We need a reusable vacuum filter funnel with a lid for water labs. They run samples through 47 mm membrane discs all day and change the disc after every sample, so the top has to come off with one hand while the other holds forceps. A sideways push of 5 to 15 N at the rim should free it. Opening and closing mustn't twist the disc. It has to take 500 mL with the lid on, with the level visible and marked every 50 mL. Discs are 0.1 to 1 mm thick, and we want at least 12 cm² of each one filtering. Plan on 5,000 funnels a year.

It must work at full vacuum on two receivers. One is a side-arm flask whose neck takes a No. 8 stopper (41 to 33 mm over 25 mm). There the filtrate must drip at least 35 mm below the stopper, clear of the side arm. The other is a plain GL45 bottle with a 30 mm neck bore. It has no side arm, so the funnel itself has to take the pump hose, of 4, 6 or 8 mm bore. The lid keeps dust out, lets air in through a standard Luer-slip syringe filter and leaves two more Luer connections (ISO 80369-7) for feeding sample. Whatever closes an unused connection must stay attached.

Everything gets brushed, then autoclaved at 121 °C in pieces. No metal or adhesive may touch the sample. Keep it under 280 mm tall with the air filter on, 130 mm across and 350 g empty. The outlet end and the hose connection will get knocked, so allow 50 N sideways on each.

## Design

**1. What the brief fixes**

- Filter opening: 41 mm across gives π × 20.5² = 1,320 mm², or 13.2 cm². It leaves a 3 mm rim on a 47 mm disc for sealing.
- Vacuum load: 0.1 N/mm² × 1,320 mm² = about 130 N on whatever supports the disc.
- Knocks: 50 N at the outlet tip and at the hose connection.
- Heat: 121 °C for every reusable piece, including anything sealed inside.

**2. A wide cup on a narrow filter**

A straight tube as wide as the filter opening would need 500 cm³ / 13.2 cm² = 379 mm of height, which breaks the 280 mm limit. So the cup widens above a short neck to a 90 mm rim. Its 16° bowl floor drains inward. About 512 mL fits below the lid's skirt.

The level must be visible, which rules out steel. Borosilicate glass with the same 2.2 mm wall would add about 31,000 mm² × 2.2 mm × 0.94 mg/mm³ = 64 g and bring the funnel to about 365 g, over the limit. Clear PPSU stands the autoclave and keeps the funnel near 300 g.

**3. Holding the cup without a twist**

A screwed joint drags the cup's sealing land round on a wet disc. A separate clamp needs a second hand. Magnets do neither.

- Two NdFeB arcs sit in the cup's collar and two in the base, 63 mm inside, 69 mm outside and 8.5 mm high. All are magnetised along the axis with the same pole up, so the cup is attracted at any angle. Alternating poles would repel in some positions.
- The faces are 3.25 mm apart: 1.3 mm of deck, 0.55 mm of air, 1.2 mm of closure and 0.2 mm of play. The estimated pull is 46 N, still to be tested.
- The collar stays 0.55 mm off the deck with a 0.15 mm disc. All the pull therefore goes through the disc's rim: 46 N / 371 mm² = 0.12 MPa.
- To tip the cup, a push at the rim works over 124.5 mm against the pull at 23.2 mm: 46 × 23.2 / 124.5 = 8.6 N, plus a little for weight.

**4. Landing the cup on the disc**

The disc lies in a 47.4 mm guide, raised 4 mm above the deck. The flank outside it is a cone of about 55°. The collar's mouth slides down this cone from 3.5 mm off centre and leads the cup's 47 mm spigot into the guide. Two openings, sunk 0.7 mm, let forceps reach 1 mm under the disc.

**5. Supporting the disc and draining it**

A removable PPSU screen lies flush with the seat. Fifteen ring grooves, 0.6 mm wide, feed nine radial slots. Nine ribs stand on the base's conical floor. Beside a slot the plate overhangs its rib by about 5 mm: 0.1 × 5² / 2 = 1.25 N·mm per mm of width, on 1.35 mm left under the grooves, gives about 4 MPa.

The stem ends 43.5 mm below the stopper, with a 30° drip bevel. It widens faster from the stopper's lower end upward. With 50 N at the tip, the stress there is 50 × 43.5 / 54 mm³ = 40 MPa, and it stays near that up to the gussets. Without the extra taper it would reach about 54 MPa where the gussets begin. PPSU yields at about 70 MPa. Six gussets tie the stem to the floor.

**6. Two receivers, one base**

The No. 8 stopper is 33 mm at its small end, so it can't enter a 30 mm bottle neck. The stopper is therefore a separate silicone piece that the stem pushes through. With it off, a silicone gasket under the base lies on the bottle's rim, and its 29.6 mm pilot centres it in the neck. An ordinary GL45 bottle can implode at full vacuum, so the funnel may be released only for bottles that their maker rates for it, at a higher price. Whether the buyer will use such bottles is still to be asked.

Air rises round the stem into a hub, then runs along a straight channel, 8 mm wide, to a side port. The lower magnets are turned 4° to clear it. The channel's floor falls towards the hub.

The port takes a screwed-in barb with crests of 9.4, 7.2 and 5.2 mm, which are 1.18 to 1.3 times the three hose bores. A plain journal fits the socket in front of the M7 thread. If the thread's core took a 50 N knock alone, it would see 50 × 26.5 / 18.1 mm³ = 73 MPa. On a flask the port is idle: the barb stays in and a silicone plug closes it. A loose plug would miss the brief's call for attached closures, so a strap ties it to a ring behind the barb's largest crest. Pulling the plug off takes 16.7 + 5.5 = 22 mm of strap, and it has 28 mm. The ring is 1.2 mm thick and leaves an 8 mm hose 0.8 mm to close behind that crest.

**7. A lid that seals but lets air in**

A soft 79 × 3 mm O-ring seals radially in the cup with about 12% squeeze, so the lid needs no latch. With the caps shut, air enters only through the bought filter. Three female Luer ports stand on a 25 mm radius. Silicone caps are tethered to their roots. Two are moulded bowed, so that they rest shut. The third is moulded flat, because its port normally carries the filter. Two tabs give a grip.

**8. Making it at 5,000 a year**

- Cup, base, closures, screen and barb: injection-moulded PPSU. This asks for even walls and draft. The cup needs a polished core and two side splits, with the marks in one of them. The base needs a side core, and its port is drilled and tapped afterwards.
- Barb: an unscrewing core leaves the O-ring seat without a parting line.
- Lid: injection-moulded medical PP, with two slides for the O-ring groove.
- Magnets: pressed, sintered, ground and nickel-plated. Grade N35SH is good to 150 °C.
- Stopper, gasket, plug and caps: compression-moulded silicone, with flash kept off the stopper's cone and the gasket's face.
- Closures: ultrasonically welded, so they use the same resin as their partners.
- Bought: both O-rings, the membrane and the air filter.

**9. Assembly**

1. Bed two unmagnetised arcs in the base with silicone adhesive, let it cure and weld the closure.
2. Do the same in the cup, then magnetise both with the same pole up.
3. Button in the gasket and press in the screen.
4. Put the O-ring on the barb, screw it in, push the plug's ring over the crests and fit the plug.
5. Push the stem through the stopper.
6. Fit O-ring, caps and air filter to the lid.
7. Lay a membrane, set the cup down and press the lid in.

**10. Check against the brief**

| Target | Verdict |
|---|---|
| 500 mL with lid, marks every 50 mL | Met: about 512 mL, ten marks |
| At least 12 cm² filtering | Met: 13.2 cm² |
| Discs 0.1 to 1 mm | They fit. Sealing and centring on 1 mm discs are to be tested: the pull drops to an estimated 34 N, and the cup then stands above the straight part of the guide, which is 0.6 mm high |
| Frees at 5 to 15 N, one hand, no twist | No twist: met. Force to be tested: about 9 N on thin discs, 6 to 7 N on 1 mm. One hand is enough only if the flask is clamped; missed on a bottle, where the other hand must hold the base |
| Drip 35 mm below stopper | Met: 39 mm on the bevel's short side |
| Flask, bottle and three hoses | Sizes met; sealing at full vacuum to be tested, on a bottle rated for it |
| Luer filter and two feeds, attached closures | Luer sizes met: 4.29 mm mouths with a 6% taper; leakage to be tested to the standard. Every closure is tethered, the hose port's plug to the barb. The tethers hold by friction, at an estimated 4 N on the lid and 3 N on the barb. Opening takes about 10 and 8 N, so a tug on a taut strap can pull them off: the ports need a bead above the rings and the barb a tighter ring, both to be tested |
| 121 °C | Materials suit it; welds to be tested over repeated cycles |
| Brushing | Gasket, barb and screen come out; to be tested |
| No metal or adhesive on the sample | Met: magnets and adhesive are welded in |
| 280 mm tall, 130 mm across, 350 g | Met: 246 mm, 116 mm, about 300 g |
| 50 N knocks | To be tested: worked at 40 MPa in the stem and 39 MPa at the barb's last step, but not at the gussets' ends or in the barb's thread, which still takes some bending; both places must be worked out before release |

On a bottle only weight and vacuum hold the funnel, so a hand must steady it until the pump runs, and again when the cup is tipped off: 9 N at the rim, 142 mm above the bottle, is far more than 3 N of weight can hold. To free that hand and keep the funnel from falling, a bench clamp that holds the base against 15 N at the rim must be worked out before release for bottles; it has to be opened at each change of bottle. The model still lacks this clamp.

Still open on the lid:

- Lifted by one tab, the lid should free at about 13 N and the cup tip at about 15 N. On a 1 mm disc the cup tips first, at 34 × 23.2 / 74.7 = 10.6 N plus a little for weight, and can spill the sample. The O-ring's squeeze must be cut until the lid frees below that; until then the other hand steadies the cup.
- If all lid ports are shut, the flow stalls and vacuum builds up under the lid. Its 2.7 mm plate must be worked out for that, or the lid given a vent that can't be shut.

Trade-off I accept:

- The barb takes 14 turns to remove.

design.py (build123d, millimetres) builds the pieces and their assembly, and ends with product, the parts list, where each made piece names the folder of its shop programs. Its other words: bodies: what moves as one, the first standing still; joins: how the copies of a body hold; joints: a tree, each at 0 in the pose drawn; after: joints that move first; holds_by: the pair that keeps a setting, or hand, or load; loose: taken away before the rest moves; order: each copy with the way it comes from, and how far; show: about six seconds of the product at work; stands: false if it is held, hung or bolted down; mounted: what a wall, door or bench holds; comes_out: pulls right out; limbs: a latch, tab or flap that bends as part of its piece; carries: the load of its use; yearly: how many are made in a year; spec: the ratings, loads, sizes and flows of such a product; turn: leaves its place by turning.

FILE: design.py
"""Magnetic filter funnel with lid, 500 mL, for 47 mm membranes."""
from math import cos, pi, radians, sin, tan

from build123d import *


DRAFT = 0.2  # a side, over the depth of a pocket or collar
RIB, RIB_DRAFT = 1.2, 0.6  # draft in degrees
PLAY = 0.1
LEAD_IN = 0.5
ROOT = 0.4  # fillet in inside corners

# Membrane and its raised seat: filter 47
MEMBRANE_R, MEMBRANE_T = 23.5, 0.15
OPEN_R, SEAT_R, SEAT_H, SEAT_T = 20.5, 23.7, 4, 2.4
GUIDE_R, GUIDE_H, GUIDE_LEAD_IN = 25.2, 1.4, 0.8
FORCEPS_W, FORCEPS_DEPTH, FORCEPS_REACH = 10, 0.7, 1
CONE_R, MOUTH_R = 29, 28.7  # the collar's mouth slides down the cone round the seat and centres the cup

# Cup
RIM_R, CUP_H, CUP_TAPER, CUP_WALL = 45, 128.5, 2.5, 2.2
BOWL_Z, BOWL_RADIUS, BOWL_SLOPE = 22.5, 21, 16
NECK_R, NECK_BLEND = 23.8, 2.2
COLLAR_R, COLLAR_H, COLLAR_GAP = 37.5, 13, 0.4
CAPACITY, TICK_ML = 500, 50
TICK_LONG, TICK_SHORT, TICK_W, TICK_DEPTH = 14, 8, 0.6, 0.3  # lengths in degrees

# Nickel-plated NdFeB arcs, grade N35SH (Br 1.17 T, to 150 C), bedded in silicone adhesive in welded pockets
# They are magnetised after welding, all with the same pole up, and pull about 46 N
MAGNET_R, MAGNET_H, MAGNET_GAP = 34.5, 8.5, 7.5
MAGNET_BORE_R, MAGNET_EDGE, MAGNET_BED, MAGNET_END_PLAY = 31.5, 0.2, 0.5, 0.2
MAGNET_SWING = 4  # the lower arcs stand aside for the side port
POCKET_R, POCKET_IN_R = MAGNET_R + MAGNET_BED, MAGNET_BORE_R - MAGNET_BED
COLLAR_CLOSURE_T, BASE_CLOSURE_T = 1.2, 1.5
WELD_H, WELD_W, WELD_LEDGE, FLASH_TRAP = 0.3, 0.5, 1.2, 0.2  # energy directors and the ledges that they meet
CLOSURE_R, CLOSURE_IN_R = POCKET_R + WELD_LEDGE, POCKET_IN_R - WELD_LEDGE

# Base; heights and depths count from the deck
DECK_Z, BASE_R, BASE_H, DECK_EDGE = 85, 37.8, 15, 0.6
FEET, NOTCH_H, NOTCH_TOP_W, NOTCH_W, NOTCH_CORNER = 3, 3.5, 21, 29, 3
BASE_WALL, DECK_T, WELL_DEPTH, FLOOR_FALL = 2, 1.3, 3, 3
HUB_R, HUB_WALL, BASE_RIBS, BASE_RIB, GUSSET_R, GUSSET_DEPTH = 14.7, 1.4, 6, 1.3, 7.5, 8
POCKET_DEPTH = DECK_T + MAGNET_H + MAGNET_END_PLAY
STEM_TIP_R, STEM_TAPER, STEM_WALL, STEM_BEVEL = 3.8, 0.7, 1.6, 30
STEM_SWELL = 1  # further degrees of taper from the stopper's end upward

# Bottle gasket: its pilot enters a GL45 neck (bore 30), its disc covers any neck inside the feet, and its lip buttons into the closure
GASKET_R, GASKET_T, GASKET_BORE_R, PILOT_R, PILOT_H = 35.5, 1.5, 11.5, 14.8, 3.5
CLOSURE_BORE_R, GASKET_GRIP, LIP_R, LIP_H = 13, 0.2, 14, 1.6

# Support screen: fine ring grooves drain into radial slots; the rim springs between three ties and presses its nubs on the well
SCREEN_T, SCREEN_RIM_W, SCREEN_PLAY, SCREEN_RIBS, SCREEN_RIB = 1.7, 1.2, 0.2, 9, 1.3
FURROWS, FURROW_PITCH, FURROW_DEPTH, SLOT_W, SLOT_FLARE = 15, 0.9, 0.35, 0.6, 9
TIES, TIE_W, PRY_W, NUB_R, NUB_GRIP = 3, 5.5, 3, 0.6, 0.15

# Side port: a plain socket before an M7 x 1 thread. It squeezes the barb's 7 x 1.5 O-ring by 20%
THREAD_D, THREAD_PITCH, THREAD_L, TAP_DEPTH = 7, 1, 14, 18
PORT_FACE_Y, SIDE_DEPTH, SIDE_BOSS_R, CHANNEL_W = 47.5, 5, 6.5, 8
SOCKET_R, SOCKET_DEPTH, SOCKET_WALL = 4.8, 4.5, 1.5

# Barb for hose of 4, 6 and 8 bore; its journal in the socket takes side loads off the thread
HEX_AF, HEX_CORNER_R, HEX_H, BARB_BORE_R, BARB_INLET_R = 13, 7, 4, 1.1, 1.5
BARB_CORD, GLAND_R, GLAND_W = 1.5, 3.6, 2
CRESTS, CREST_L, CREST_NECK_L, CREST_LAND, CREST_RISE = (9.4, 7.2, 5.2), 6, 2, 0.5, 0.4
HEX_Z = THREAD_L + SOCKET_DEPTH
BARB_L = HEX_Z + HEX_H + len(CRESTS) * CREST_L
PINS_MEET = BARB_L - 10  # the bore narrows from both ends to here
PLUG_R, PLUG_L, PLUG_HEAD_R, PLUG_HEAD_H, PLUG_BORE_R, PLUG_DEPTH = 5.2, 4.2, 7, 3, 2, 5.5
PLUG_RING_BORE_R, PLUG_RUN = 3.8, 8  # its tether
PLUG_FOOT = PLUG_DEPTH - len(CRESTS) * CREST_L  # the face of the barb's hex, from the plug's mouth

# Stopper No. 8
STOPPER_TOP_R, STOPPER_END_R, STOPPER_H = 20.5, 16.5, 25
STOPPER_GRIP = 0.2  # the stem stretches its bore

# Lid, with a soft 79 x 3 O-ring that slides in the cup, stretched 1% and squeezed 12%; the pilot land above the groove centres it
LID_T, TAB_R, TAB_W, TAB_CORNER = 2.7, 55.5, 28, 7
SKIRT_R, SKIRT_PILOT_R, SKIRT_IN_R, SKIRT_H = 42, 42.55, 38.6, 9.5
ORING_R, CORD, GROOVE_DEPTH, GROOVE_W = 39.95, 3, 5, 4
PORT_CIRCLE_R, VENT_ANGLE, PORTS = 25, 90, 3
PORT_H, PORT_TOP_R, PORT_R = 12.5, 3.2, 3.55  # slip ports, slim enough for a Luer lock collar to pass

# Luer taper, ISO 80369-7
LUER_MOUTH_D, LUER_TIP_D, LUER_TAPER, LUER_L = 4.29, 3.96, 0.06, 8
LUER_GRIP = 0.03  # as wedged by hand
LUER_SEAT = (LUER_MOUTH_D - LUER_TIP_D + LUER_GRIP) / LUER_TAPER

# Tethered caps and the 25 mm vent filter
CAP_R, CAP_BRIM_R, CAP_BRIM_H, CAP_H, CAP_TOP = 4.7, 5, 1.5, 13, 17
CAP_GRIP, RING_BORE_R = 0.3, 3
STRAP_W, STRAP_T, STRAP_RUN = 3, 1.2, 5.5
VENT_R, VENT_H, VENT_STEM_L, VENT_HUB_R, VENT_HUB_H = 14.5, 6.5, 10.5, 3.25, 6.5
LUGS_D, LUG_W, LUG_T = 7.78, 3, 1  # Luer lock, ISO 80369-7

# Places in the product
SEAT_Z = DECK_Z + SEAT_H
CUP_Z = DECK_Z + MEMBRANE_T
RIM_Z = CUP_Z + CUP_H
LID_Z = RIM_Z + LID_T
VENT_Z = LID_Z + PORT_H - LUER_SEAT
CLOSURE_Z = DECK_Z - POCKET_DEPTH - BASE_CLOSURE_T
PILOT_Z = CLOSURE_Z - GASKET_T - PILOT_H
STOPPER_Z = PILOT_Z - STOPPER_H
BARB_Y, BARB_Z = PORT_FACE_Y - HEX_Z, DECK_Z - SIDE_DEPTH
PLUG_Y = BARB_Y + BARB_L - PLUG_DEPTH


def profile(*corners):
    """A face on XZ through corners (r, z) or (r, z, fillet radius)."""
    with BuildSketch(Plane.XZ) as outline:
        with BuildLine():
            Polyline([c[:2] for c in corners], close=True)
        make_face()
        for r, z, radius in (c for c in corners if len(c) == 3):
            fillet(outline.vertices().sort_by_distance((r, z, 0))[0], radius)
    return outline.sketch


def cup_r(z):
    """Outside radius of the cup's wall, at height z."""
    return RIM_R - (CUP_H - z) * tan(radians(CUP_TAPER))


def stem_r(z):
    """Outside radius of the stem, z above its tip."""
    return STEM_TIP_R + z * tan(radians(STEM_TAPER)) + max(z - STOPPER_Z, 0) * tan(radians(STEM_SWELL))


def bowl_z(r, wall=0):
    """Height of the bowl's floor at radius r, outside or one wall further in."""
    return BOWL_Z - (cup_r(BOWL_Z) - r) * tan(radians(BOWL_SLOPE)) + wall / cos(radians(BOWL_SLOPE))


WELL_Z = SEAT_H - WELL_DEPTH
DRAIN_Z = WELL_Z - FLOOR_FALL
DRAIN_R = STEM_TIP_R - STEM_WALL + (DECK_Z + DRAIN_Z) * tan(radians(STEM_TAPER))
CHANNEL_END_Y = BARB_Y - ROOT
# A line inside the base's upper wall, from the deck over the seat to the drain
MID_WALL = [(CONE_R - DECK_EDGE, -DECK_EDGE), (GUIDE_R, SEAT_H - 1), (OPEN_R + 1, SEAT_H - 1), (OPEN_R + 1, WELL_Z - 1), (DRAIN_R + 1, DRAIN_Z - 1)]


def cup_room():
    """The room that the sample fills."""
    throat, corner = NECK_R - CUP_WALL, cup_r(BOWL_Z + CUP_WALL) - CUP_WALL
    with BuildPart() as room:
        revolve(profile((0, SEAT_H), (OPEN_R, SEAT_H), (throat, bowl_z(throat, CUP_WALL), NECK_BLEND + CUP_WALL),
                        (corner, bowl_z(corner, CUP_WALL), BOWL_RADIUS - CUP_WALL), (RIM_R - CUP_WALL, CUP_H), (0, CUP_H)), Axis.Z)
    return room.part


def level(room, ml):
    """Height to which so many millilitres fill the room."""
    z = CUP_H / 2
    for _ in range(5):
        z += (1000 * ml - room.split(Plane.XY.offset(z), Keep.BOTTOM).volume) / (pi * (cup_r(z) - CUP_WALL) ** 2)
    return z


def make_cup():
    ledge = COLLAR_GAP + COLLAR_CLOSURE_T
    roof = ledge + MAGNET_H + MAGNET_END_PLAY
    room = cup_room()
    with BuildPart() as cup:
        # The sealing land lies up inside the collar's mouth
        revolve(profile((0, SEAT_H), (MEMBRANE_R, SEAT_H, 0.3), (MEMBRANE_R + PLAY, roof, 1), (MOUTH_R - PLAY, roof, 1), (MOUTH_R, COLLAR_GAP, LEAD_IN),
                        (CLOSURE_IN_R, COLLAR_GAP), (CLOSURE_IN_R, ledge), (POCKET_IN_R - PLAY, ledge),
                        (POCKET_IN_R, roof, ROOT), (POCKET_R, roof, ROOT), (POCKET_R + PLAY, ledge), (CLOSURE_R, ledge),
                        (CLOSURE_R, COLLAR_GAP), (COLLAR_R, COLLAR_GAP, 0.6), (COLLAR_R, COLLAR_H, 1.5), (NECK_R, COLLAR_H + DRAFT, 1.5),
                        (NECK_R, bowl_z(NECK_R), NECK_BLEND), (cup_r(BOWL_Z), BOWL_Z, BOWL_RADIUS), (RIM_R, CUP_H), (0, CUP_H)), Axis.Z)
        add(room, mode=Mode.SUBTRACT)
        # Lead-in for the O-ring
        chamfer(cup.faces().sort_by(Axis.Z)[-1].inner_wires()[0].edges(), LEAD_IN)
        # A rib at each end of each magnet keys it in the pocket
        with BuildSketch(Plane.XY.offset(roof)):
            with GridLocations(MAGNET_GAP - 2 * MAGNET_BED - RIB - DRAFT, POCKET_IN_R + POCKET_R, 2, 2):
                Rectangle(RIB + DRAFT, CLOSURE_R - CLOSURE_IN_R)
        extrude(amount=ledge + LEAD_IN - roof, taper=0.7)
        # Graduations on the far wall
        for ml in range(TICK_ML, CAPACITY + 1, TICK_ML):
            z = level(room, ml)
            r = cup.part.split(Plane.XY.offset(z)).faces().sort_by(Axis.Z)[0].bounding_box().max.X
            arc = TICK_SHORT if ml % (2 * TICK_ML) else TICK_LONG
            tick = profile((r - TICK_DEPTH, z - TICK_W / 2), (r + 1, z - TICK_W), (r + 1, z + TICK_W), (r - TICK_DEPTH, z + TICK_W / 2))
            revolve(tick.rotate(Axis.Z, 90 - arc / 2), Axis.Z, arc, mode=Mode.SUBTRACT)
    return cup.part


def weld_ridge(r, z):
    """Section of an energy director that stands on the face at z."""
    return profile((r - WELD_W / 2, z), (r + WELD_W / 2, z), (r, z + WELD_H))


def make_collar_closure():
    # A flat ring, welded on one level; its chamfers take the flash
    bore, edge, top = CLOSURE_IN_R + PLAY, CLOSURE_R - PLAY, COLLAR_CLOSURE_T
    with BuildPart() as closure:
        revolve(profile((bore, 0), (edge, 0), (edge, top), (bore, top)), Axis.Z)
        chamfer(closure.edges().filter_by(GeomType.CIRCLE).group_by(Axis.Z)[-1], FLASH_TRAP)
        for r in (POCKET_IN_R - WELD_W, POCKET_R + WELD_W):
            revolve(weld_ridge(r, top), Axis.Z)
    return closure.part


def make_magnet(stock=0):
    with BuildPart() as magnet:
        with BuildSketch(Plane.XY.offset(-stock)):
            Circle(MAGNET_R + stock)
            Circle(MAGNET_BORE_R - stock, mode=Mode.SUBTRACT)
            split(bisect_by=Plane.YZ.offset(MAGNET_GAP / 2))
        extrude(amount=MAGNET_H + 2 * stock)
        chamfer(magnet.faces().filter_by(Axis.Z).edges().filter_by(GeomType.CIRCLE), MAGNET_EDGE + 2 * stock)
    return magnet.part


def side_port(cored_d=None):
    """Socket and tapped hole, along +Y in the base; with cored_d, the plain hole that the mould leaves."""
    end = -SOCKET_DEPTH - TAP_DEPTH
    r, draft = (cored_d / 2, DRAFT) if cored_d else (THREAD_D / 2, 0)
    with BuildPart() as port:
        revolve(profile((0, end), (r - draft, end), (r, -SOCKET_DEPTH), (SOCKET_R - PLAY / 2, -SOCKET_DEPTH),
                        (SOCKET_R, -2 * ROOT), (SOCKET_R + ROOT, 0), (0, 0)), Axis.Z)
    return Location((0, PORT_FACE_Y, -SIDE_DEPTH), (-90, 0, 0)) * port.part


def make_base(cored_d=None):
    inner_r, well_r, under_seat = POCKET_IN_R - BASE_WALL + DRAFT, OPEN_R + BASE_WALL, SEAT_H - SEAT_T
    root, toe = DRAIN_Z - BASE_WALL + DRAFT, PILOT_Z - DECK_Z
    with BuildPart() as base:
        # Ribs brace the floor, clear the gasket's lip and run out along the stem as gussets
        with BuildSketch(Plane.XY.offset(toe)):
            with PolarLocations((DRAIN_R + OPEN_R) / 2, BASE_RIBS):
                Rectangle(OPEN_R - DRAIN_R, BASE_RIB)
        extrude(amount=WELL_Z - toe, taper=-RIB_DRAFT)
        revolve(profile((stem_r(PILOT_Z) - PLAY, toe), (GUSSET_R, -GUSSET_DEPTH, 6), (HUB_R + LEAD_IN, -GUSSET_DEPTH), (HUB_R + LEAD_IN, -POCKET_DEPTH),
                        (well_r, -POCKET_DEPTH), (well_r, toe - 1)), Axis.Z, mode=Mode.SUBTRACT)
        # Hub wall, and the air channel that runs straight from it to the port's boss
        with BuildSketch(Plane.XY.offset(-POCKET_DEPTH)):
            Circle(HUB_R + HUB_WALL)
            Rectangle(CHANNEL_W + 2 * RIB, BASE_R, align=(Align.CENTER, Align.MIN))
            Circle(HUB_R, mode=Mode.SUBTRACT)
            Rectangle(CHANNEL_W, CHANNEL_END_Y, align=(Align.CENTER, Align.MIN), mode=Mode.SUBTRACT)
            # Magnet stop
            with Locations((0, -(POCKET_R + POCKET_IN_R) / 2)):
                Rectangle(BASE_RIB, CLOSURE_R - CLOSURE_IN_R)
        extrude(amount=POCKET_DEPTH + SEAT_H, taper=-RIB_DRAFT)
        revolve(profile(*MID_WALL, (DRAIN_R + 1, toe), (POCKET_R + WELD_W, toe), (POCKET_R + WELD_W, -DECK_EDGE)), Axis.Z, mode=Mode.INTERSECT)
        # Stem, floor, seat, membrane guide, centring cone, deck and magnet pocket
        revolve(profile((STEM_TIP_R - STEM_WALL, -DECK_Z), (DRAIN_R, DRAIN_Z, 1.5), (OPEN_R, WELL_Z), (OPEN_R, SEAT_H), (SEAT_R, SEAT_H),
                        (SEAT_R, SEAT_H + GUIDE_H - GUIDE_LEAD_IN), (SEAT_R + GUIDE_LEAD_IN, SEAT_H + GUIDE_H), (GUIDE_R, SEAT_H + GUIDE_H, ROOT),
                        (CONE_R, 0, ROOT), (BASE_R, 0, DECK_EDGE), (BASE_R - DRAFT, -BASE_H), (CLOSURE_R + PLAY, -BASE_H), (CLOSURE_R, -POCKET_DEPTH),
                        (POCKET_R + PLAY, -POCKET_DEPTH), (POCKET_R, -DECK_T, ROOT), (POCKET_IN_R, -DECK_T, ROOT), (POCKET_IN_R - PLAY, -POCKET_DEPTH),
                        (inner_r + DRAFT, -POCKET_DEPTH), (inner_r, -SEAT_H, 2), (GUIDE_R, under_seat, 1), (well_r, under_seat, 0.5),
                        (well_r - DRAFT, WELL_Z - BASE_WALL, 1), (stem_r(DECK_Z + root), root, 1.5),
                        (stem_r(STOPPER_Z), STOPPER_Z - DECK_Z), (STEM_TIP_R, -DECK_Z)), Axis.Z)
        # Two forceps openings, sunk in under the membrane's rim
        with BuildSketch(Plane.XY.offset(SEAT_H - FORCEPS_DEPTH)):
            Rectangle(2 * CONE_R, FORCEPS_W)
            Circle(MEMBRANE_R - FORCEPS_REACH, mode=Mode.SUBTRACT)
        extrude(amount=SEAT_H, mode=Mode.SUBTRACT)
        # The port's boss runs out flush with the deck; clear of the cup, a crown closes round the socket
        face = Plane.XZ.offset(-PORT_FACE_Y)
        with BuildSketch(face) as boss:
            Trapezoid(2 * SIDE_BOSS_R + DRAFT, SIDE_DEPTH + SIDE_BOSS_R, 89, rotation=180, align=(Align.CENTER, Align.MIN))
            fillet(boss.vertices().group_by(Axis.Y)[0], SIDE_BOSS_R - 1)
        extrude(amount=PORT_FACE_Y - CLOSURE_R - DRAFT)
        with BuildSketch(face):
            with Locations((0, -SIDE_DEPTH)):
                Circle(SIDE_BOSS_R)
            Rectangle(2 * SIDE_BOSS_R, SIDE_BOSS_R, align=(Align.CENTER, Align.MIN), mode=Mode.INTERSECT)
        extrude(amount=SOCKET_DEPTH + SOCKET_WALL)
        add(side_port(cored_d), mode=Mode.SUBTRACT)
        # Notches between the feet
        for k in range(FEET):
            with BuildSketch(Plane.XZ.rotated((0, 0, 180 + k * 360 / FEET)).offset(CONE_R)) as notch:
                Polygon((-NOTCH_W / 2, -BASE_H), (NOTCH_W / 2, -BASE_H), (NOTCH_TOP_W / 2, NOTCH_H - BASE_H),
                        (-NOTCH_TOP_W / 2, NOTCH_H - BASE_H), align=None)
                fillet(notch.vertices().group_by(Axis.Y)[-1], NOTCH_CORNER)
            extrude(amount=BASE_R, mode=Mode.SUBTRACT)
        # Drip bevel
        split(bisect_by=Plane((0, STEM_TIP_R, -DECK_Z), z_dir=(0, sin(radians(STEM_BEVEL)), cos(radians(STEM_BEVEL)))))
    return base.part


def make_base_closure():
    # Welded at its edge, and round hub and air channel: magnets and ribs are sealed in
    edge, top = CLOSURE_R - PLAY, BASE_CLOSURE_T
    with BuildPart() as closure:
        revolve(profile((CLOSURE_BORE_R, 0), (edge, 0), (edge, top - FLASH_TRAP), (edge - FLASH_TRAP, top), (CLOSURE_BORE_R, top, DRAFT)), Axis.Z)
        revolve(weld_ridge(POCKET_R + WELD_W, top), Axis.Z)
        with BuildSketch(Plane.XY.offset(top)):
            for side, mode in ((WELD_W, Mode.ADD), (-WELD_W, Mode.SUBTRACT)):
                Circle(HUB_R + (HUB_WALL + side) / 2, mode=mode)
                Rectangle(CHANNEL_W + RIB + side, CHANNEL_END_Y + (RIB + side) / 2, align=(Align.CENTER, Align.MIN), mode=mode)
        extrude(amount=WELD_H, taper=35)
        # A ramp keys the closure in the channel and drains it from the port to the hub
        end, sill = CHANNEL_END_Y - PLAY, POCKET_DEPTH - SIDE_DEPTH - THREAD_D / 2
        with BuildSketch(Plane.YZ):
            Polygon((HUB_R, top), (end, top), (end, top + sill - ROOT), align=None)
        extrude(amount=CHANNEL_W / 2 - PLAY, both=True)
    return closure.part


def make_gasket():
    # It pulls out for cleaning and lays hub and air channel open
    neck, end, top = CLOSURE_BORE_R + GASKET_GRIP, -GASKET_T - PILOT_H, BASE_CLOSURE_T + LIP_H
    with BuildPart() as gasket:
        revolve(profile((GASKET_BORE_R + LEAD_IN, end), (PILOT_R - DRAFT, end, 1), (PILOT_R, -GASKET_T), (GASKET_R, -GASKET_T, 0.5), (GASKET_R, 0), (neck, 0),
                        (neck, BASE_CLOSURE_T), (LIP_R, BASE_CLOSURE_T), (LIP_R, BASE_CLOSURE_T + LEAD_IN), (CLOSURE_BORE_R - DRAFT, top), (GASKET_BORE_R, top)), Axis.Z)
    return gasket.part


def make_screen():
    edge = OPEN_R - SCREEN_PLAY
    rim = edge - SCREEN_RIM_W
    plate, depth, bed = rim - SLOT_W, WELL_DEPTH + FLOOR_FALL, Plane.XY.offset(-FURROW_DEPTH)
    rings = [plate - (k + 2) * FURROW_PITCH for k in range(FURROWS)]
    with BuildPart() as nub:
        revolve(profile((0, -FURROW_DEPTH), (0, DRAFT - WELL_DEPTH), (NUB_R, -SCREEN_T), (NUB_R, -FURROW_DEPTH)), Axis.Z)
    with BuildPart() as screen:
        # Ribs and rim stand on the base's floor
        with BuildSketch(Plane.XY.offset(-SCREEN_T)):
            with PolarLocations((DRAIN_R + plate) / 2, SCREEN_RIBS, -90):
                Rectangle(plate - DRAIN_R - 2, SCREEN_RIB)
        extrude(amount=SCREEN_T - depth, taper=1)
        revolve(profile((rim, 0), (rim, -FURROW_DEPTH), (rim + PLAY, -depth), (edge - PLAY, -depth), (edge, -FURROW_DEPTH), (edge - DRAFT, 0)), Axis.Z)
        revolve(profile((DRAIN_R, 0), (DRAIN_R, -depth), (OPEN_R, -WELL_DEPTH), (OPEN_R, 0)), Axis.Z, mode=Mode.INTERSECT)
        revolve(profile((0, 0), (0, -SCREEN_T), (plate - ROOT, -SCREEN_T), (plate, -FURROW_DEPTH), (plate, 0)), Axis.Z)
        for r in rings:
            revolve(profile((r - SLOT_W / 2, 0), (r - SLOT_W / 4, -FURROW_DEPTH), (r + SLOT_W / 4, -FURROW_DEPTH), (r + SLOT_W / 2, 0)), Axis.Z, mode=Mode.SUBTRACT)
        # Slots between the ribs widen downward
        with BuildSketch(bed) as slots:
            with PolarLocations((rings[0] + rings[-1]) / 2, SCREEN_RIBS, 90):
                Rectangle(FURROWS * FURROW_PITCH, SLOT_W)
        extrude(amount=FURROW_DEPTH, mode=Mode.SUBTRACT)
        extrude(slots.sketch, amount=-SCREEN_T, taper=-SLOT_FLARE, mode=Mode.SUBTRACT)
        with BuildSketch(bed):
            with PolarLocations(plate, TIES, -90):
                Rectangle(2 * SCREEN_RIM_W - SLOT_W, TIE_W)
        extrude(amount=FURROW_DEPTH - SCREEN_T, taper=1)
        # At each tie a notch takes a pick, and drains the gap round the rim
        for z, inner in ((0, edge - SLOT_W), (-SCREEN_T, plate)):
            with BuildSketch(Plane.XY.offset(z)):
                with PolarLocations((inner + OPEN_R) / 2, TIES, -90):
                    Rectangle(OPEN_R - inner, PRY_W)
            extrude(amount=-depth, mode=Mode.SUBTRACT)
        with PolarLocations(OPEN_R + NUB_GRIP - NUB_R, TIES, 90):
            add(nub.part)
    return screen.part


def make_barb():
    shoulder, journal = THREAD_L + GLAND_W, SOCKET_R - PLAY
    with BuildPart() as barb:
        with BuildSketch(Plane.XY.offset(HEX_Z)):
            RegularPolygon(HEX_AF / 2, 6, major_radius=False)
            Circle(HEX_CORNER_R, mode=Mode.INTERSECT)
        extrude(amount=HEX_H)
        # Thread, O-ring seat and journal
        revolve(profile((0, 0), (THREAD_D / 2, 0), (THREAD_D / 2, THREAD_L), (GLAND_R, THREAD_L + DRAFT), (GLAND_R, shoulder, ROOT),
                        (journal, shoulder, DRAFT), (journal, HEX_Z), (0, HEX_Z)), Axis.Z)
        for k, crest in enumerate(CRESTS):
            z = HEX_Z + HEX_H + k * CREST_L
            root, back = crest / 2 - CREST_RISE, z + CREST_NECK_L
            revolve(profile((0, z), (root, z), (root, back, ROOT / 2), (crest / 2, back), (crest / 2, back + CREST_LAND),
                            (root, z + CREST_L), (0, z + CREST_L)), Axis.Z)
        revolve(profile((0, 0), (BARB_INLET_R, 0), (BARB_BORE_R, PINS_MEET), (BARB_BORE_R + PLAY, BARB_L), (0, BARB_L)), Axis.Z, mode=Mode.SUBTRACT)
    return barb.part


def make_plug():
    # Its hollow caps the barb, and a bowed strap ties it to a ring behind the barb's largest crest
    top = PLUG_L + PLUG_HEAD_H
    ring_top, bow_h = PLUG_FOOT + STRAP_T, PLUG_L + STRAP_T - PLUG_FOOT
    with BuildPart() as plug:
        with BuildSketch(Plane.XZ):
            with Locations((0, PLUG_FOOT + bow_h / 2)):
                SlotCenterToCenter(2 * PLUG_RUN, bow_h)
                SlotCenterToCenter(2 * PLUG_RUN, bow_h - 2 * STRAP_T, mode=Mode.SUBTRACT)
            split(bisect_by=Plane.YZ.offset(PLUG_HEAD_R - 1))
        extrude(amount=STRAP_W / 2, both=True)
        revolve(profile((PLUG_RING_BORE_R, PLUG_FOOT), (PLUG_HEAD_R, PLUG_FOOT), (PLUG_HEAD_R, ring_top), (PLUG_RING_BORE_R, ring_top)), Axis.Z)
        revolve(profile((PLUG_BORE_R, 0), (SOCKET_R - DRAFT, 0), (PLUG_R, 2 * LEAD_IN), (PLUG_R, PLUG_L), (PLUG_HEAD_R, PLUG_L), (PLUG_HEAD_R, top, 1),
                        (0, top), (0, PLUG_DEPTH), (PLUG_BORE_R, PLUG_DEPTH)), Axis.Z)
    return plug.part


def make_stopper():
    # For a side-arm flask whose neck takes No. 8
    with BuildPart() as stopper:
        revolve(profile((stem_r(STOPPER_Z) - STOPPER_GRIP, 0), (STOPPER_END_R, 0, 0.6), (STOPPER_TOP_R, STOPPER_H),
                        (stem_r(PILOT_Z) - STOPPER_GRIP, STOPPER_H, 1)), Axis.Z)
    return stopper.part


def port_places():
    """Vent port first, then the left and the right port."""
    return PolarLocations(PORT_CIRCLE_R, PORTS, VENT_ANGLE, rotate=False).locations


def make_lid():
    upper, lower = GROOVE_W / 2 - GROOVE_DEPTH, -GROOVE_W / 2 - GROOVE_DEPTH
    top = LID_T + PORT_H
    with BuildPart() as port:
        revolve(profile((0, LID_T), (PORT_R, LID_T), (PORT_TOP_R, top, 0.4), (0, top)), Axis.Z)
    places = port_places()
    with BuildPart() as lid:
        with BuildSketch() as plate:
            Circle(TAB_R)
            Rectangle(3 * TAB_R, TAB_W, mode=Mode.INTERSECT)
            fillet(plate.vertices().filter_by(lambda v: abs(v.Y) > 1), TAB_CORNER)
            Circle(RIM_R)
        extrude(amount=LID_T)
        fillet(lid.edges().group_by(Axis.Z)[-1], 1)
        revolve(profile((0, PLAY), (0, 0), (SKIRT_IN_R - DRAFT, 0, 1), (SKIRT_IN_R, -SKIRT_H, 0.5),
                        (SKIRT_R - LEAD_IN, -SKIRT_H), (SKIRT_R, lower - 1), (SKIRT_R, lower - PLAY),
                        (ORING_R, lower, ROOT), (ORING_R, upper, ROOT), (SKIRT_PILOT_R, upper + PLAY), (SKIRT_PILOT_R, PLAY)), Axis.Z)
        with Locations(places):
            add(port.part)
            # Luer female
            Cone((LUER_MOUTH_D - LUER_TAPER * top) / 2, LUER_MOUTH_D / 2, top, align=(Align.CENTER, Align.CENTER, Align.MIN), mode=Mode.SUBTRACT)
    return lid.part


def cap_body():
    """The cap as it sits on its port, with the lid's top at z = 0."""
    mouth, brim = CAP_TOP - CAP_H, CAP_TOP - CAP_BRIM_H
    mouth_r = PORT_TOP_R + (PORT_R - PORT_TOP_R) * (PORT_H - mouth) / PORT_H
    with BuildPart() as cap:
        revolve(profile((mouth_r - CAP_GRIP, mouth, 0.5), (CAP_R, mouth), (CAP_R, brim), (CAP_BRIM_R, brim), (CAP_BRIM_R, CAP_TOP),
                        (0, CAP_TOP), (0, PORT_H), (PORT_TOP_R - CAP_GRIP, PORT_H)), Axis.Z)
    return cap.part


def tether_ring():
    with BuildPart() as ring:
        with BuildSketch():
            Circle(CAP_BRIM_R)
            Circle(RING_BORE_R, mode=Mode.SUBTRACT)
        extrude(amount=CAP_BRIM_H)
    return ring.part


def make_cap():
    with BuildPart() as cap:
        with BuildSketch(Plane.XZ):
            with Locations((0, CAP_TOP / 2)):
                SlotCenterToCenter(2 * STRAP_RUN, CAP_TOP)
                SlotCenterToCenter(2 * STRAP_RUN, CAP_TOP - 2 * STRAP_T, mode=Mode.SUBTRACT)
            split(bisect_by=Plane.YZ.offset(CAP_R))
        extrude(amount=STRAP_W / 2, both=True)
        add([tether_ring(), cap_body()])
    return cap.part


STRAP_L = 2 * STRAP_RUN + pi * (CAP_TOP - STRAP_T) / 2


def make_open_cap():
    with BuildPart() as cap:
        with BuildSketch():
            with Locations((STRAP_L / 2, 0)):
                Rectangle(STRAP_L - 2 * CAP_R, STRAP_W)
        extrude(amount=STRAP_T)
        add([tether_ring(), Location((STRAP_L, 0, CAP_TOP), (0, 180, 0)) * cap_body()])
    return cap.part


def make_vent_filter():
    top = VENT_STEM_L + VENT_H
    hub, dish = top + VENT_HUB_H, VENT_R - 4
    socket_r = (LUER_MOUTH_D - LUER_TAPER * LUER_L) / 2
    with BuildPart() as vent:
        revolve(profile((1, 0), (LUER_TIP_D / 2, 0), ((LUER_TIP_D + LUER_TAPER * VENT_STEM_L) / 2, VENT_STEM_L), (VENT_R, VENT_STEM_L, 0.6),
                        (VENT_R, top, 0.6), (dish, top), (dish, top - 1), (VENT_HUB_R, top + 1), (VENT_HUB_R, hub),
                        (LUER_MOUTH_D / 2, hub), (socket_r, hub - LUER_L), (1, hub - LUER_L)), Axis.Z)
        with BuildSketch(Plane.XY.offset(hub)):
            Circle(LUGS_D / 2)
            Circle(VENT_HUB_R - LEAD_IN, mode=Mode.SUBTRACT)
            Rectangle(LUG_W, 2 * LUGS_D, mode=Mode.INTERSECT)
        extrude(amount=-LUG_T)
    return vent.part


def make_membrane():
    with BuildPart() as membrane:
        with BuildSketch():
            Circle(MEMBRANE_R)
        extrude(amount=MEMBRANE_T)
    return membrane.part


def make_oring(bore_r, cord):
    with BuildPart() as ring:
        Torus(bore_r + cord / 2, cord / 2)
    return ring.part


VENT_AT, LEFT_AT, RIGHT_AT = (place.position for place in port_places())
PORT_THREAD = {"male": False, "d": THREAD_D, "pitch": THREAD_PITCH, "from": [0, PORT_FACE_Y - SOCKET_DEPTH, -SIDE_DEPTH], "to": [0, CHANNEL_END_Y, -SIDE_DEPTH]}
BARB_THREAD = {"male": True, "d": THREAD_D, "pitch": THREAD_PITCH, "from": [0, 0, 0], "to": [0, 0, THREAD_L]}

if __name__ == "__main__":
    magnet, cap = make_magnet(), make_cap()
    lower_z, upper_z = DECK_Z - DECK_T - MAGNET_H, CUP_Z + COLLAR_GAP + COLLAR_CLOSURE_T + MAGNET_END_PLAY
    assembly = Compound(children=[
        Location((0, 0, DECK_Z)) * make_base(),  # Base-1
        Location((0, 0, lower_z), (0, 0, -MAGNET_SWING)) * magnet,  # Magnet-1
        Location((0, 0, lower_z), (0, 0, 180 + MAGNET_SWING)) * magnet,  # Magnet-2
        Location((0, 0, CLOSURE_Z)) * make_base_closure(),  # Base closure-1
        Location((0, 0, CLOSURE_Z)) * make_gasket(),  # Bottle gasket-1
        Location((0, 0, STOPPER_Z)) * make_stopper(),  # Stopper-1
        Location((0, BARB_Y, BARB_Z), (-90, 0, 0)) * make_barb(),  # Hose barb-1
        Location((0, BARB_Y + THREAD_L + GLAND_W / 2, BARB_Z), (-90, 0, 0)) * make_oring(GLAND_R, BARB_CORD),  # Barb O-ring-1
        Location((0, PLUG_Y, BARB_Z), (-90, 0, 0)) * make_plug(),  # Sealing plug-1
        Location((0, 0, SEAT_Z)) * make_screen(),  # Support screen-1
        Location((0, 0, SEAT_Z)) * make_membrane(),  # Membrane filter-1
        Location((0, 0, CUP_Z)) * make_cup(),  # Cup-1
        Location((0, 0, upper_z)) * magnet,  # Magnet-3
        Location((0, 0, upper_z), (0, 0, 180)) * magnet,  # Magnet-4
        Location((0, 0, CUP_Z + COLLAR_GAP)) * make_collar_closure(),  # Collar closure-1
        Location((0, 0, RIM_Z)) * make_lid(),  # Lid-1
        Location((0, 0, RIM_Z - GROOVE_DEPTH)) * make_oring(ORING_R, CORD),  # O-ring-1
        Location((LEFT_AT.X, LEFT_AT.Y, LID_Z), (0, 0, 180)) * cap,  # Port cap-1
        Location((RIGHT_AT.X, RIGHT_AT.Y, LID_Z)) * cap,  # Port cap-2
        Location((VENT_AT.X, VENT_AT.Y, LID_Z), (0, 0, VENT_ANGLE)) * make_open_cap(),  # Open port cap-1
        Location((VENT_AT.X, VENT_AT.Y, VENT_Z)) * make_vent_filter(),  # Vent filter-1
    ])

UP, DOWN, BACK = [0, 0, 1], [0, 0, -1], [0, 1, 0]
MAGNETS = [f"Magnet-{k}" for k in (1, 2, 3, 4)]
STEM_OUT = 75
BARB_TURN = 360 * (THREAD_L / THREAD_PITCH + 0.5)
BOW_X = STRAP_RUN + (CAP_TOP - STRAP_T) / 2
PLUG_BOW_X = PLUG_RUN + (PLUG_L - PLUG_FOOT) / 2

product = {
    "name": "Magnetic filter funnel with lid, 500 mL",
    "yearly": 5000,
    "pieces": {
        "Base": {"folder": "base", "material": "PPSU", "finish": "white plastic", "threads": [PORT_THREAD]},
        "Base closure": {"folder": "base_closure", "material": "PPSU", "finish": "white plastic"},
        "Magnet": {"folder": "magnet", "material": "magnet NdFeB", "finish": "nickel"},
        "Bottle gasket": {"folder": "gasket", "material": "silicone", "finish": "#f4f4f6 silicone"},
        "Stopper": {"folder": "stopper", "material": "silicone", "finish": "#0272c8 silicone"},
        "Hose barb": {"folder": "barb", "material": "PPSU", "finish": "white plastic", "threads": [BARB_THREAD]},
        "Sealing plug": {"folder": "plug", "material": "silicone", "finish": "#f4f4f6 silicone"},
        "Support screen": {"folder": "screen", "material": "PPSU", "finish": "#d9b878 plastic"},
        "Cup": {"folder": "cup", "material": "PPSU", "finish": "clear #d6b06e plastic"},
        "Collar closure": {"folder": "collar_closure", "material": "PPSU", "finish": "clear #d6b06e plastic"},
        "Lid": {"folder": "lid", "material": "PP medical", "finish": "white plastic"},
        "Port cap": {"folder": "cap", "material": "silicone", "finish": "#f4f4f6 silicone"},
        "Open port cap": {"folder": "open_cap", "material": "silicone", "finish": "#f4f4f6 silicone"},
        "O-ring": {"bought": "ORING 79x3", "material": "silicone 40 Shore A", "finish": "#b5291c silicone"},
        "Barb O-ring": {"bought": "ORING 7x1.5", "material": "silicone", "finish": "#b5291c silicone"},
        "Membrane filter": {"bought": "membrane filter disc 47 mm, 0.45 um, porous", "material": "mixed cellulose ester", "finish": "white paper", "grams": 0.1},
        "Vent filter": {"bought": "syringe filter 25 mm, PTFE 0.2 um, Luer slip", "material": "PP", "finish": "white plastic", "grams": 3},
    },
    "bodies": {
        "stopper": ["Stopper-1"],
        "base": ["Base-1", "Magnet-1", "Magnet-2", "Base closure-1", "Bottle gasket-1"],
        "barb": ["Hose barb-1", "Barb O-ring-1", "Sealing plug-1"],
        "screen": ["Support screen-1"],
        "membrane": ["Membrane filter-1"],
        "cup": ["Cup-1", "Magnet-3", "Magnet-4", "Collar closure-1"],
        "lid": ["Lid-1", "O-ring-1", "Port cap-1", "Port cap-2", "Open port cap-1"],
        "vent": ["Vent filter-1"],
    },
    "joins": [
        ["Base closure-1", "Base-1", "weld"],
        ["Collar closure-1", "Cup-1", "weld"],
        *[[name, pocket, "glue"] for name, pocket in zip(MAGNETS, ("Base-1", "Base-1", "Cup-1", "Cup-1"))],  # elastic silicone adhesive, good to 200 C
        ["Bottle gasket-1", "Base closure-1", "snap"],
        ["Sealing plug-1", "Hose barb-1", "press"],  # tether ring stretched round the barb's root
        *[[name, "Lid-1", "press"] for name in ("Port cap-1", "Port cap-2", "Open port cap-1")],  # tether rings stretched round their ports
    ],
    "joints": [
        {"name": "stem", "type": "slide", "on": "stopper", "moves": "base", "at": [0, 0, PILOT_Z], "axis": UP, "range": [0, STEM_OUT],
         "comes_out": True, "holds_by": ["Stopper-1", "Base-1"]},
        {"name": "barb", "type": "screw", "on": "base", "moves": "barb", "at": [0, BARB_Y, BARB_Z], "axis": BACK, "pitch": THREAD_PITCH,
         "range": [0, BARB_TURN], "comes_out": True},
        # The cup tips to any side, for the first 2 degrees on its land's edge; all four magnets hold it, across a 3 mm gap
        {"name": "cup", "type": "turn-slide", "on": "base", "moves": "cup", "at": [COLLAR_R, 0, CUP_Z + COLLAR_GAP], "axis": UP, "about": BACK,
         "range": {"slide": [0, 50], "turn": [0, 15]}, "loose": True, "holds_by": ["Magnet-3", "Magnet-1"]},
        {"name": "membrane", "type": "slide", "on": "base", "moves": "membrane", "at": [0, 0, SEAT_Z], "axis": UP, "range": [0, 25],
         "loose": True, "after": {"cup.slide": 50}},
        {"name": "screen", "type": "slide", "on": "base", "moves": "screen", "at": [0, 0, SEAT_Z], "axis": UP, "range": [0, 12],
         "loose": True, "after": {"cup.slide": 50, "membrane": 25}, "holds_by": ["Support screen-1", "Base-1"]},
        # Lifted by one tab, the lid pivots on the far side of the rim
        {"name": "lid", "type": "turn-slide", "on": "cup", "moves": "lid", "at": [RIM_R, 0, RIM_Z], "axis": UP, "about": BACK,
         "range": {"slide": [0, 30], "turn": [0, 12]}, "loose": True, "holds_by": ["O-ring-1", "Cup-1"]},
        {"name": "vent", "type": "slide", "on": "lid", "moves": "vent", "at": [0, PORT_CIRCLE_R, VENT_Z], "axis": UP, "range": [0, 15],
         "loose": True, "holds_by": ["Vent filter-1", "Lid-1"]},
    ],
    "limbs": [
        *[{"name": name, "of": copy, "box": [[-STRAP_RUN, -STRAP_RUN, CAP_TOP - CAP_H - PLAY], [BOW_X + 1, STRAP_RUN, CAP_TOP + 1]],
           "at": [side * (RIGHT_AT.X + BOW_X - 1), RIGHT_AT.Y, LID_Z + CAP_TOP - CAP_H], "axis": [0, side, 0], "range": [0, 123]}
          for name, copy, side in (("left cap", "Port cap-1", -1), ("right cap", "Port cap-2", 1))],
        # On a side-arm flask the side port is idle: the plug shuts the barb, and swings aside on its strap
        {"name": "plug", "of": "Sealing plug-1", "box": [[-PLUG_RUN, -PLUG_RUN, -PLAY], [PLUG_BOW_X + 1, PLUG_RUN, PLUG_L + PLUG_HEAD_H + 1]],
         "at": [PLUG_BOW_X - 1, PLUG_Y, BARB_Z], "axis": DOWN, "range": [0, 123]},
    ],
    "order": [
        {"put": ["Base-1"]},
        {"put": ["Magnet-1", "Magnet-2"], "from": DOWN, "travel": 90},
        {"put": ["Base closure-1"], "from": DOWN, "travel": 80},
        {"put": ["Bottle gasket-1"], "from": DOWN, "travel": 80},
        {"put": ["Support screen-1"], "from": UP, "travel": 15},
        {"group": "barb", "steps": [
            {"put": ["Hose barb-1"]},
            {"put": ["Barb O-ring-1"], "from": [0, -1, 0], "travel": 20}]},
        {"put": ["@barb"], "from": BACK, "travel": 25},
        {"put": ["Sealing plug-1"], "from": BACK, "travel": 25},
        {"put": ["Stopper-1"], "from": DOWN, "travel": 80},
        {"put": ["Membrane filter-1"], "from": UP, "travel": 15},
        {"group": "cup", "steps": [
            {"put": ["Cup-1"]},
            {"put": ["Magnet-3", "Magnet-4"], "from": DOWN, "travel": 20},
            {"put": ["Collar closure-1"], "from": DOWN, "travel": 15}]},
        {"put": ["@cup"], "from": UP, "travel": 30},
        {"group": "lid", "steps": [
            {"put": ["Lid-1"]},
            {"put": ["O-ring-1"], "from": DOWN, "travel": 15},
            {"put": ["Port cap-1", "Port cap-2", "Open port cap-1"], "from": UP, "travel": 20},
            {"put": ["Vent filter-1"], "from": UP, "travel": 20}]},
        {"put": ["@lid"], "from": UP, "travel": 25},
    ],
    "show": [
        {"move": {"right cap": 100, "vent": 15}, "seconds": 0.7},
        {"move": {"right cap": 0, "vent": 0}, "seconds": 0.6},
        {"move": {"lid.slide": 30}, "seconds": 0.6},
        {"move": {"cup.turn": 10}, "seconds": 0.6},
        {"move": {"cup.slide": 50, "cup.turn": 0}, "seconds": 0.9},
        {"move": {"membrane": 25}, "seconds": 0.7},
        {"move": {"membrane": 0}, "seconds": 0.7},
        {"move": {"cup.slide": 0}, "seconds": 0.8},
        {"move": {"lid.slide": 0}, "seconds": 0.6},
    ],
    "carries": [{"on": ["Support screen-1"], "newtons": 130}],
    "spec": {
        "size": [111, None, 246],
        "grams": 300,
        "mates": [["Base-1", "filter 47"], ["Membrane filter-1", "filter disc 47"], ["Lid-1", "luer female"], ["Vent filter-1", "luer male"]],
        "wetted": ["Cup-1", "Base-1", "Support screen-1", "Membrane filter-1", "Lid-1", "O-ring-1", "Base closure-1", "Bottle gasket-1"],
        "meets": ["water", "autoclave"],
        "range_c": [4, 121],
        "loads": [{"on": "Hose barb-1", "newtons": 50, "way": DOWN, "at": [0, BARB_Y + BARB_L - 1, BARB_Z]},
                  {"on": "Base-1", "newtons": 50, "way": [1, 0, 0], "at": [-STEM_TIP_R, 0, 4]}],
        "flows": [
            {"of": "water", "in": [0, 0, RIM_Z - 2 * SKIRT_H], "out": [0, 0, 6], "bore": 1},
            {"of": "air", "in": [0, PORT_CIRCLE_R, VENT_Z + VENT_STEM_L + VENT_H + VENT_HUB_H - 1], "out": [0, 0, RIM_Z - 2 * SKIRT_H], "bore": 1.5},
            # Only with the base drawn out of the stopper, as on a plain bottle: from the end of the gasket's pilot out through the barb
            {"of": "air", "in": [0, GASKET_BORE_R - 3, PILOT_Z + 1 + STEM_OUT], "out": [0, BARB_Y + BARB_L - 1, BARB_Z + STEM_OUT],
             "open": {"stem": STEM_OUT, "plug": 123}, "bore": 2},
        ],
        "acts": [
            # On a side-arm flask, which takes the hose itself
            {"act": "press the screen home", "joint": "screen", "from": 12, "to": 0, "grip": "Support screen-1", "at": [0, 0, SEAT_Z], "hold": "Base-1",
             "by": [["Support screen-1", "Base-1"]], "curve": [[12, 0], [1.9, 0], [1.5, 12], [1.3, 5], [0, 5]], "source": "worked"},
            {"act": "push the stem through the stopper", "joint": "stem", "from": STEM_OUT, "to": 0, "grip": "Base-1", "at": [BASE_R, 0, BARB_Z], "hold": "Stopper-1",
             "by": [["Stopper-1", "Base-1"]], "curve": [[STEM_OUT, 0], [16, 0], [7, 2], [0, 27]], "source": "worked"},
            {"act": "thin pick: lay or lift the membrane with forceps", "joint": "membrane", "from": 0, "to": 25, "grip": "Membrane filter-1", "at": [MEMBRANE_R, 0, SEAT_Z],
             "hold": "Base-1", "by": ["forceps"], "curve": [[0, 0.01], [25, 0]], "source": "usual value"},
            {"act": "set the cup on its magnets", "joint": "cup.slide", "from": 50, "to": 0, "grip": "Cup-1", "at": [-cup_r(CUP_H / 2), 0, CUP_Z + CUP_H / 2], "hold": "Base-1",
             "by": MAGNETS, "curve": [[50, -1.9], [20, -3], [10, -6.4], [5, -13], [2, -26], [0, -48]], "source": "worked"},
            # The lid's forces hold for 40 Shore A; a 70 Shore ring takes about three times as much
            {"act": "push cap: press the lid in", "joint": "lid.slide", "from": 30, "to": 0, "grip": "Lid-1", "at": [0, 0, LID_Z], "hold": "Cup-1",
             "by": [["O-ring-1", "Cup-1"]], "curve": [[30, 0], [6, 0], [4.5, 10], [3, 19], [0, 35]], "source": "worked"},
            {"act": "push cap: open a port", "joint": "right cap", "from": 0, "to": 123, "grip": "Port cap-2", "at": [RIGHT_AT.X, RIGHT_AT.Y, LID_Z + CAP_TOP - 2], "hold": "Lid-1",
             "by": [["Port cap-2", "Lid-1"]], "curve": [[0, 0], [2, 10], [15, 5], [35, 0.5], [123, 0.2]], "source": "worked"},
            {"act": "luer slip", "joint": "vent", "from": 15, "to": 0, "grip": "Vent filter-1", "at": [VENT_R, PORT_CIRCLE_R, VENT_Z + VENT_STEM_L + VENT_H / 2], "hold": "Lid-1",
             "by": [["Vent filter-1", "Lid-1"]], "curve": [[15, 0], [0.6, 0], [0, 25]], "source": "usual value"},
            {"act": "lift the lid by a tab", "joint": "lid.turn", "from": 0, "to": 12, "grip": "Lid-1", "at": [4 - TAB_R, 0, RIM_Z], "hold": "Cup-1",
             "by": [["O-ring-1", "Cup-1"]], "curve": [[0, 0], [0.3, 13], [3, 6], [6, 1.5], [12, 0.5]], "source": "worked"},
            {"act": "tip the cup off its magnets", "joint": "cup.turn", "from": 0, "to": 15, "grip": "Cup-1", "at": [-cup_r(CUP_H - 15), 0, RIM_Z - 15], "hold": "Base-1",
             "by": MAGNETS, "curve": [[0, 8.6], [2.2, 4.7], [2.5, 7.5], [5, 4.6], [10, 2.4], [15, 1.5]], "source": "worked"},
            # On a plain bottle instead: the stopper stays off, the gasket lies on the rim, and a hand steadies the base until the vacuum holds it
            {"act": "pull the plug", "joint": "plug", "from": 0, "to": 123, "grip": "Sealing plug-1", "at": [0, PLUG_Y + PLUG_L + PLUG_HEAD_H / 2, BARB_Z], "hold": "Base-1",
             "by": [["Sealing plug-1", "Hose barb-1"]], "curve": [[0, 0], [1.1, 8], [11, 4], [21, 0.5], [123, 0.2]], "source": "worked"},
            {"act": "fitting nut: screw in the barb, for a bottle without the stopper", "joint": "barb", "from": BARB_TURN, "to": 0, "grip": "Hose barb-1",
             "at": [0, PORT_FACE_Y + HEX_H / 2, BARB_Z], "hold": "Base-1", "by": [["Hose barb-1", "Base-1"], ["Barb O-ring-1", "Base-1"]],
             "curve": [[BARB_TURN, 5], [1300, 10], [950, 60], [20, 60], [0, 300]], "source": "usual value"},
            {"act": "hose on barb, for a bottle without the stopper", "mate": "silicone hose 6 x 12", "grip": "Hose barb-1", "at": [0, BARB_Y + BARB_L - CREST_L, BARB_Z],
             "hold": "Base-1", "by": ["Hose barb-1"], "curve": [[0, 0], [6, 2], [10, 25], [12, 30]], "source": "usual value"},
        ],
    },
    "stands": False,
    "mounted": ["Stopper-1"],  # in the neck of a filter flask
}
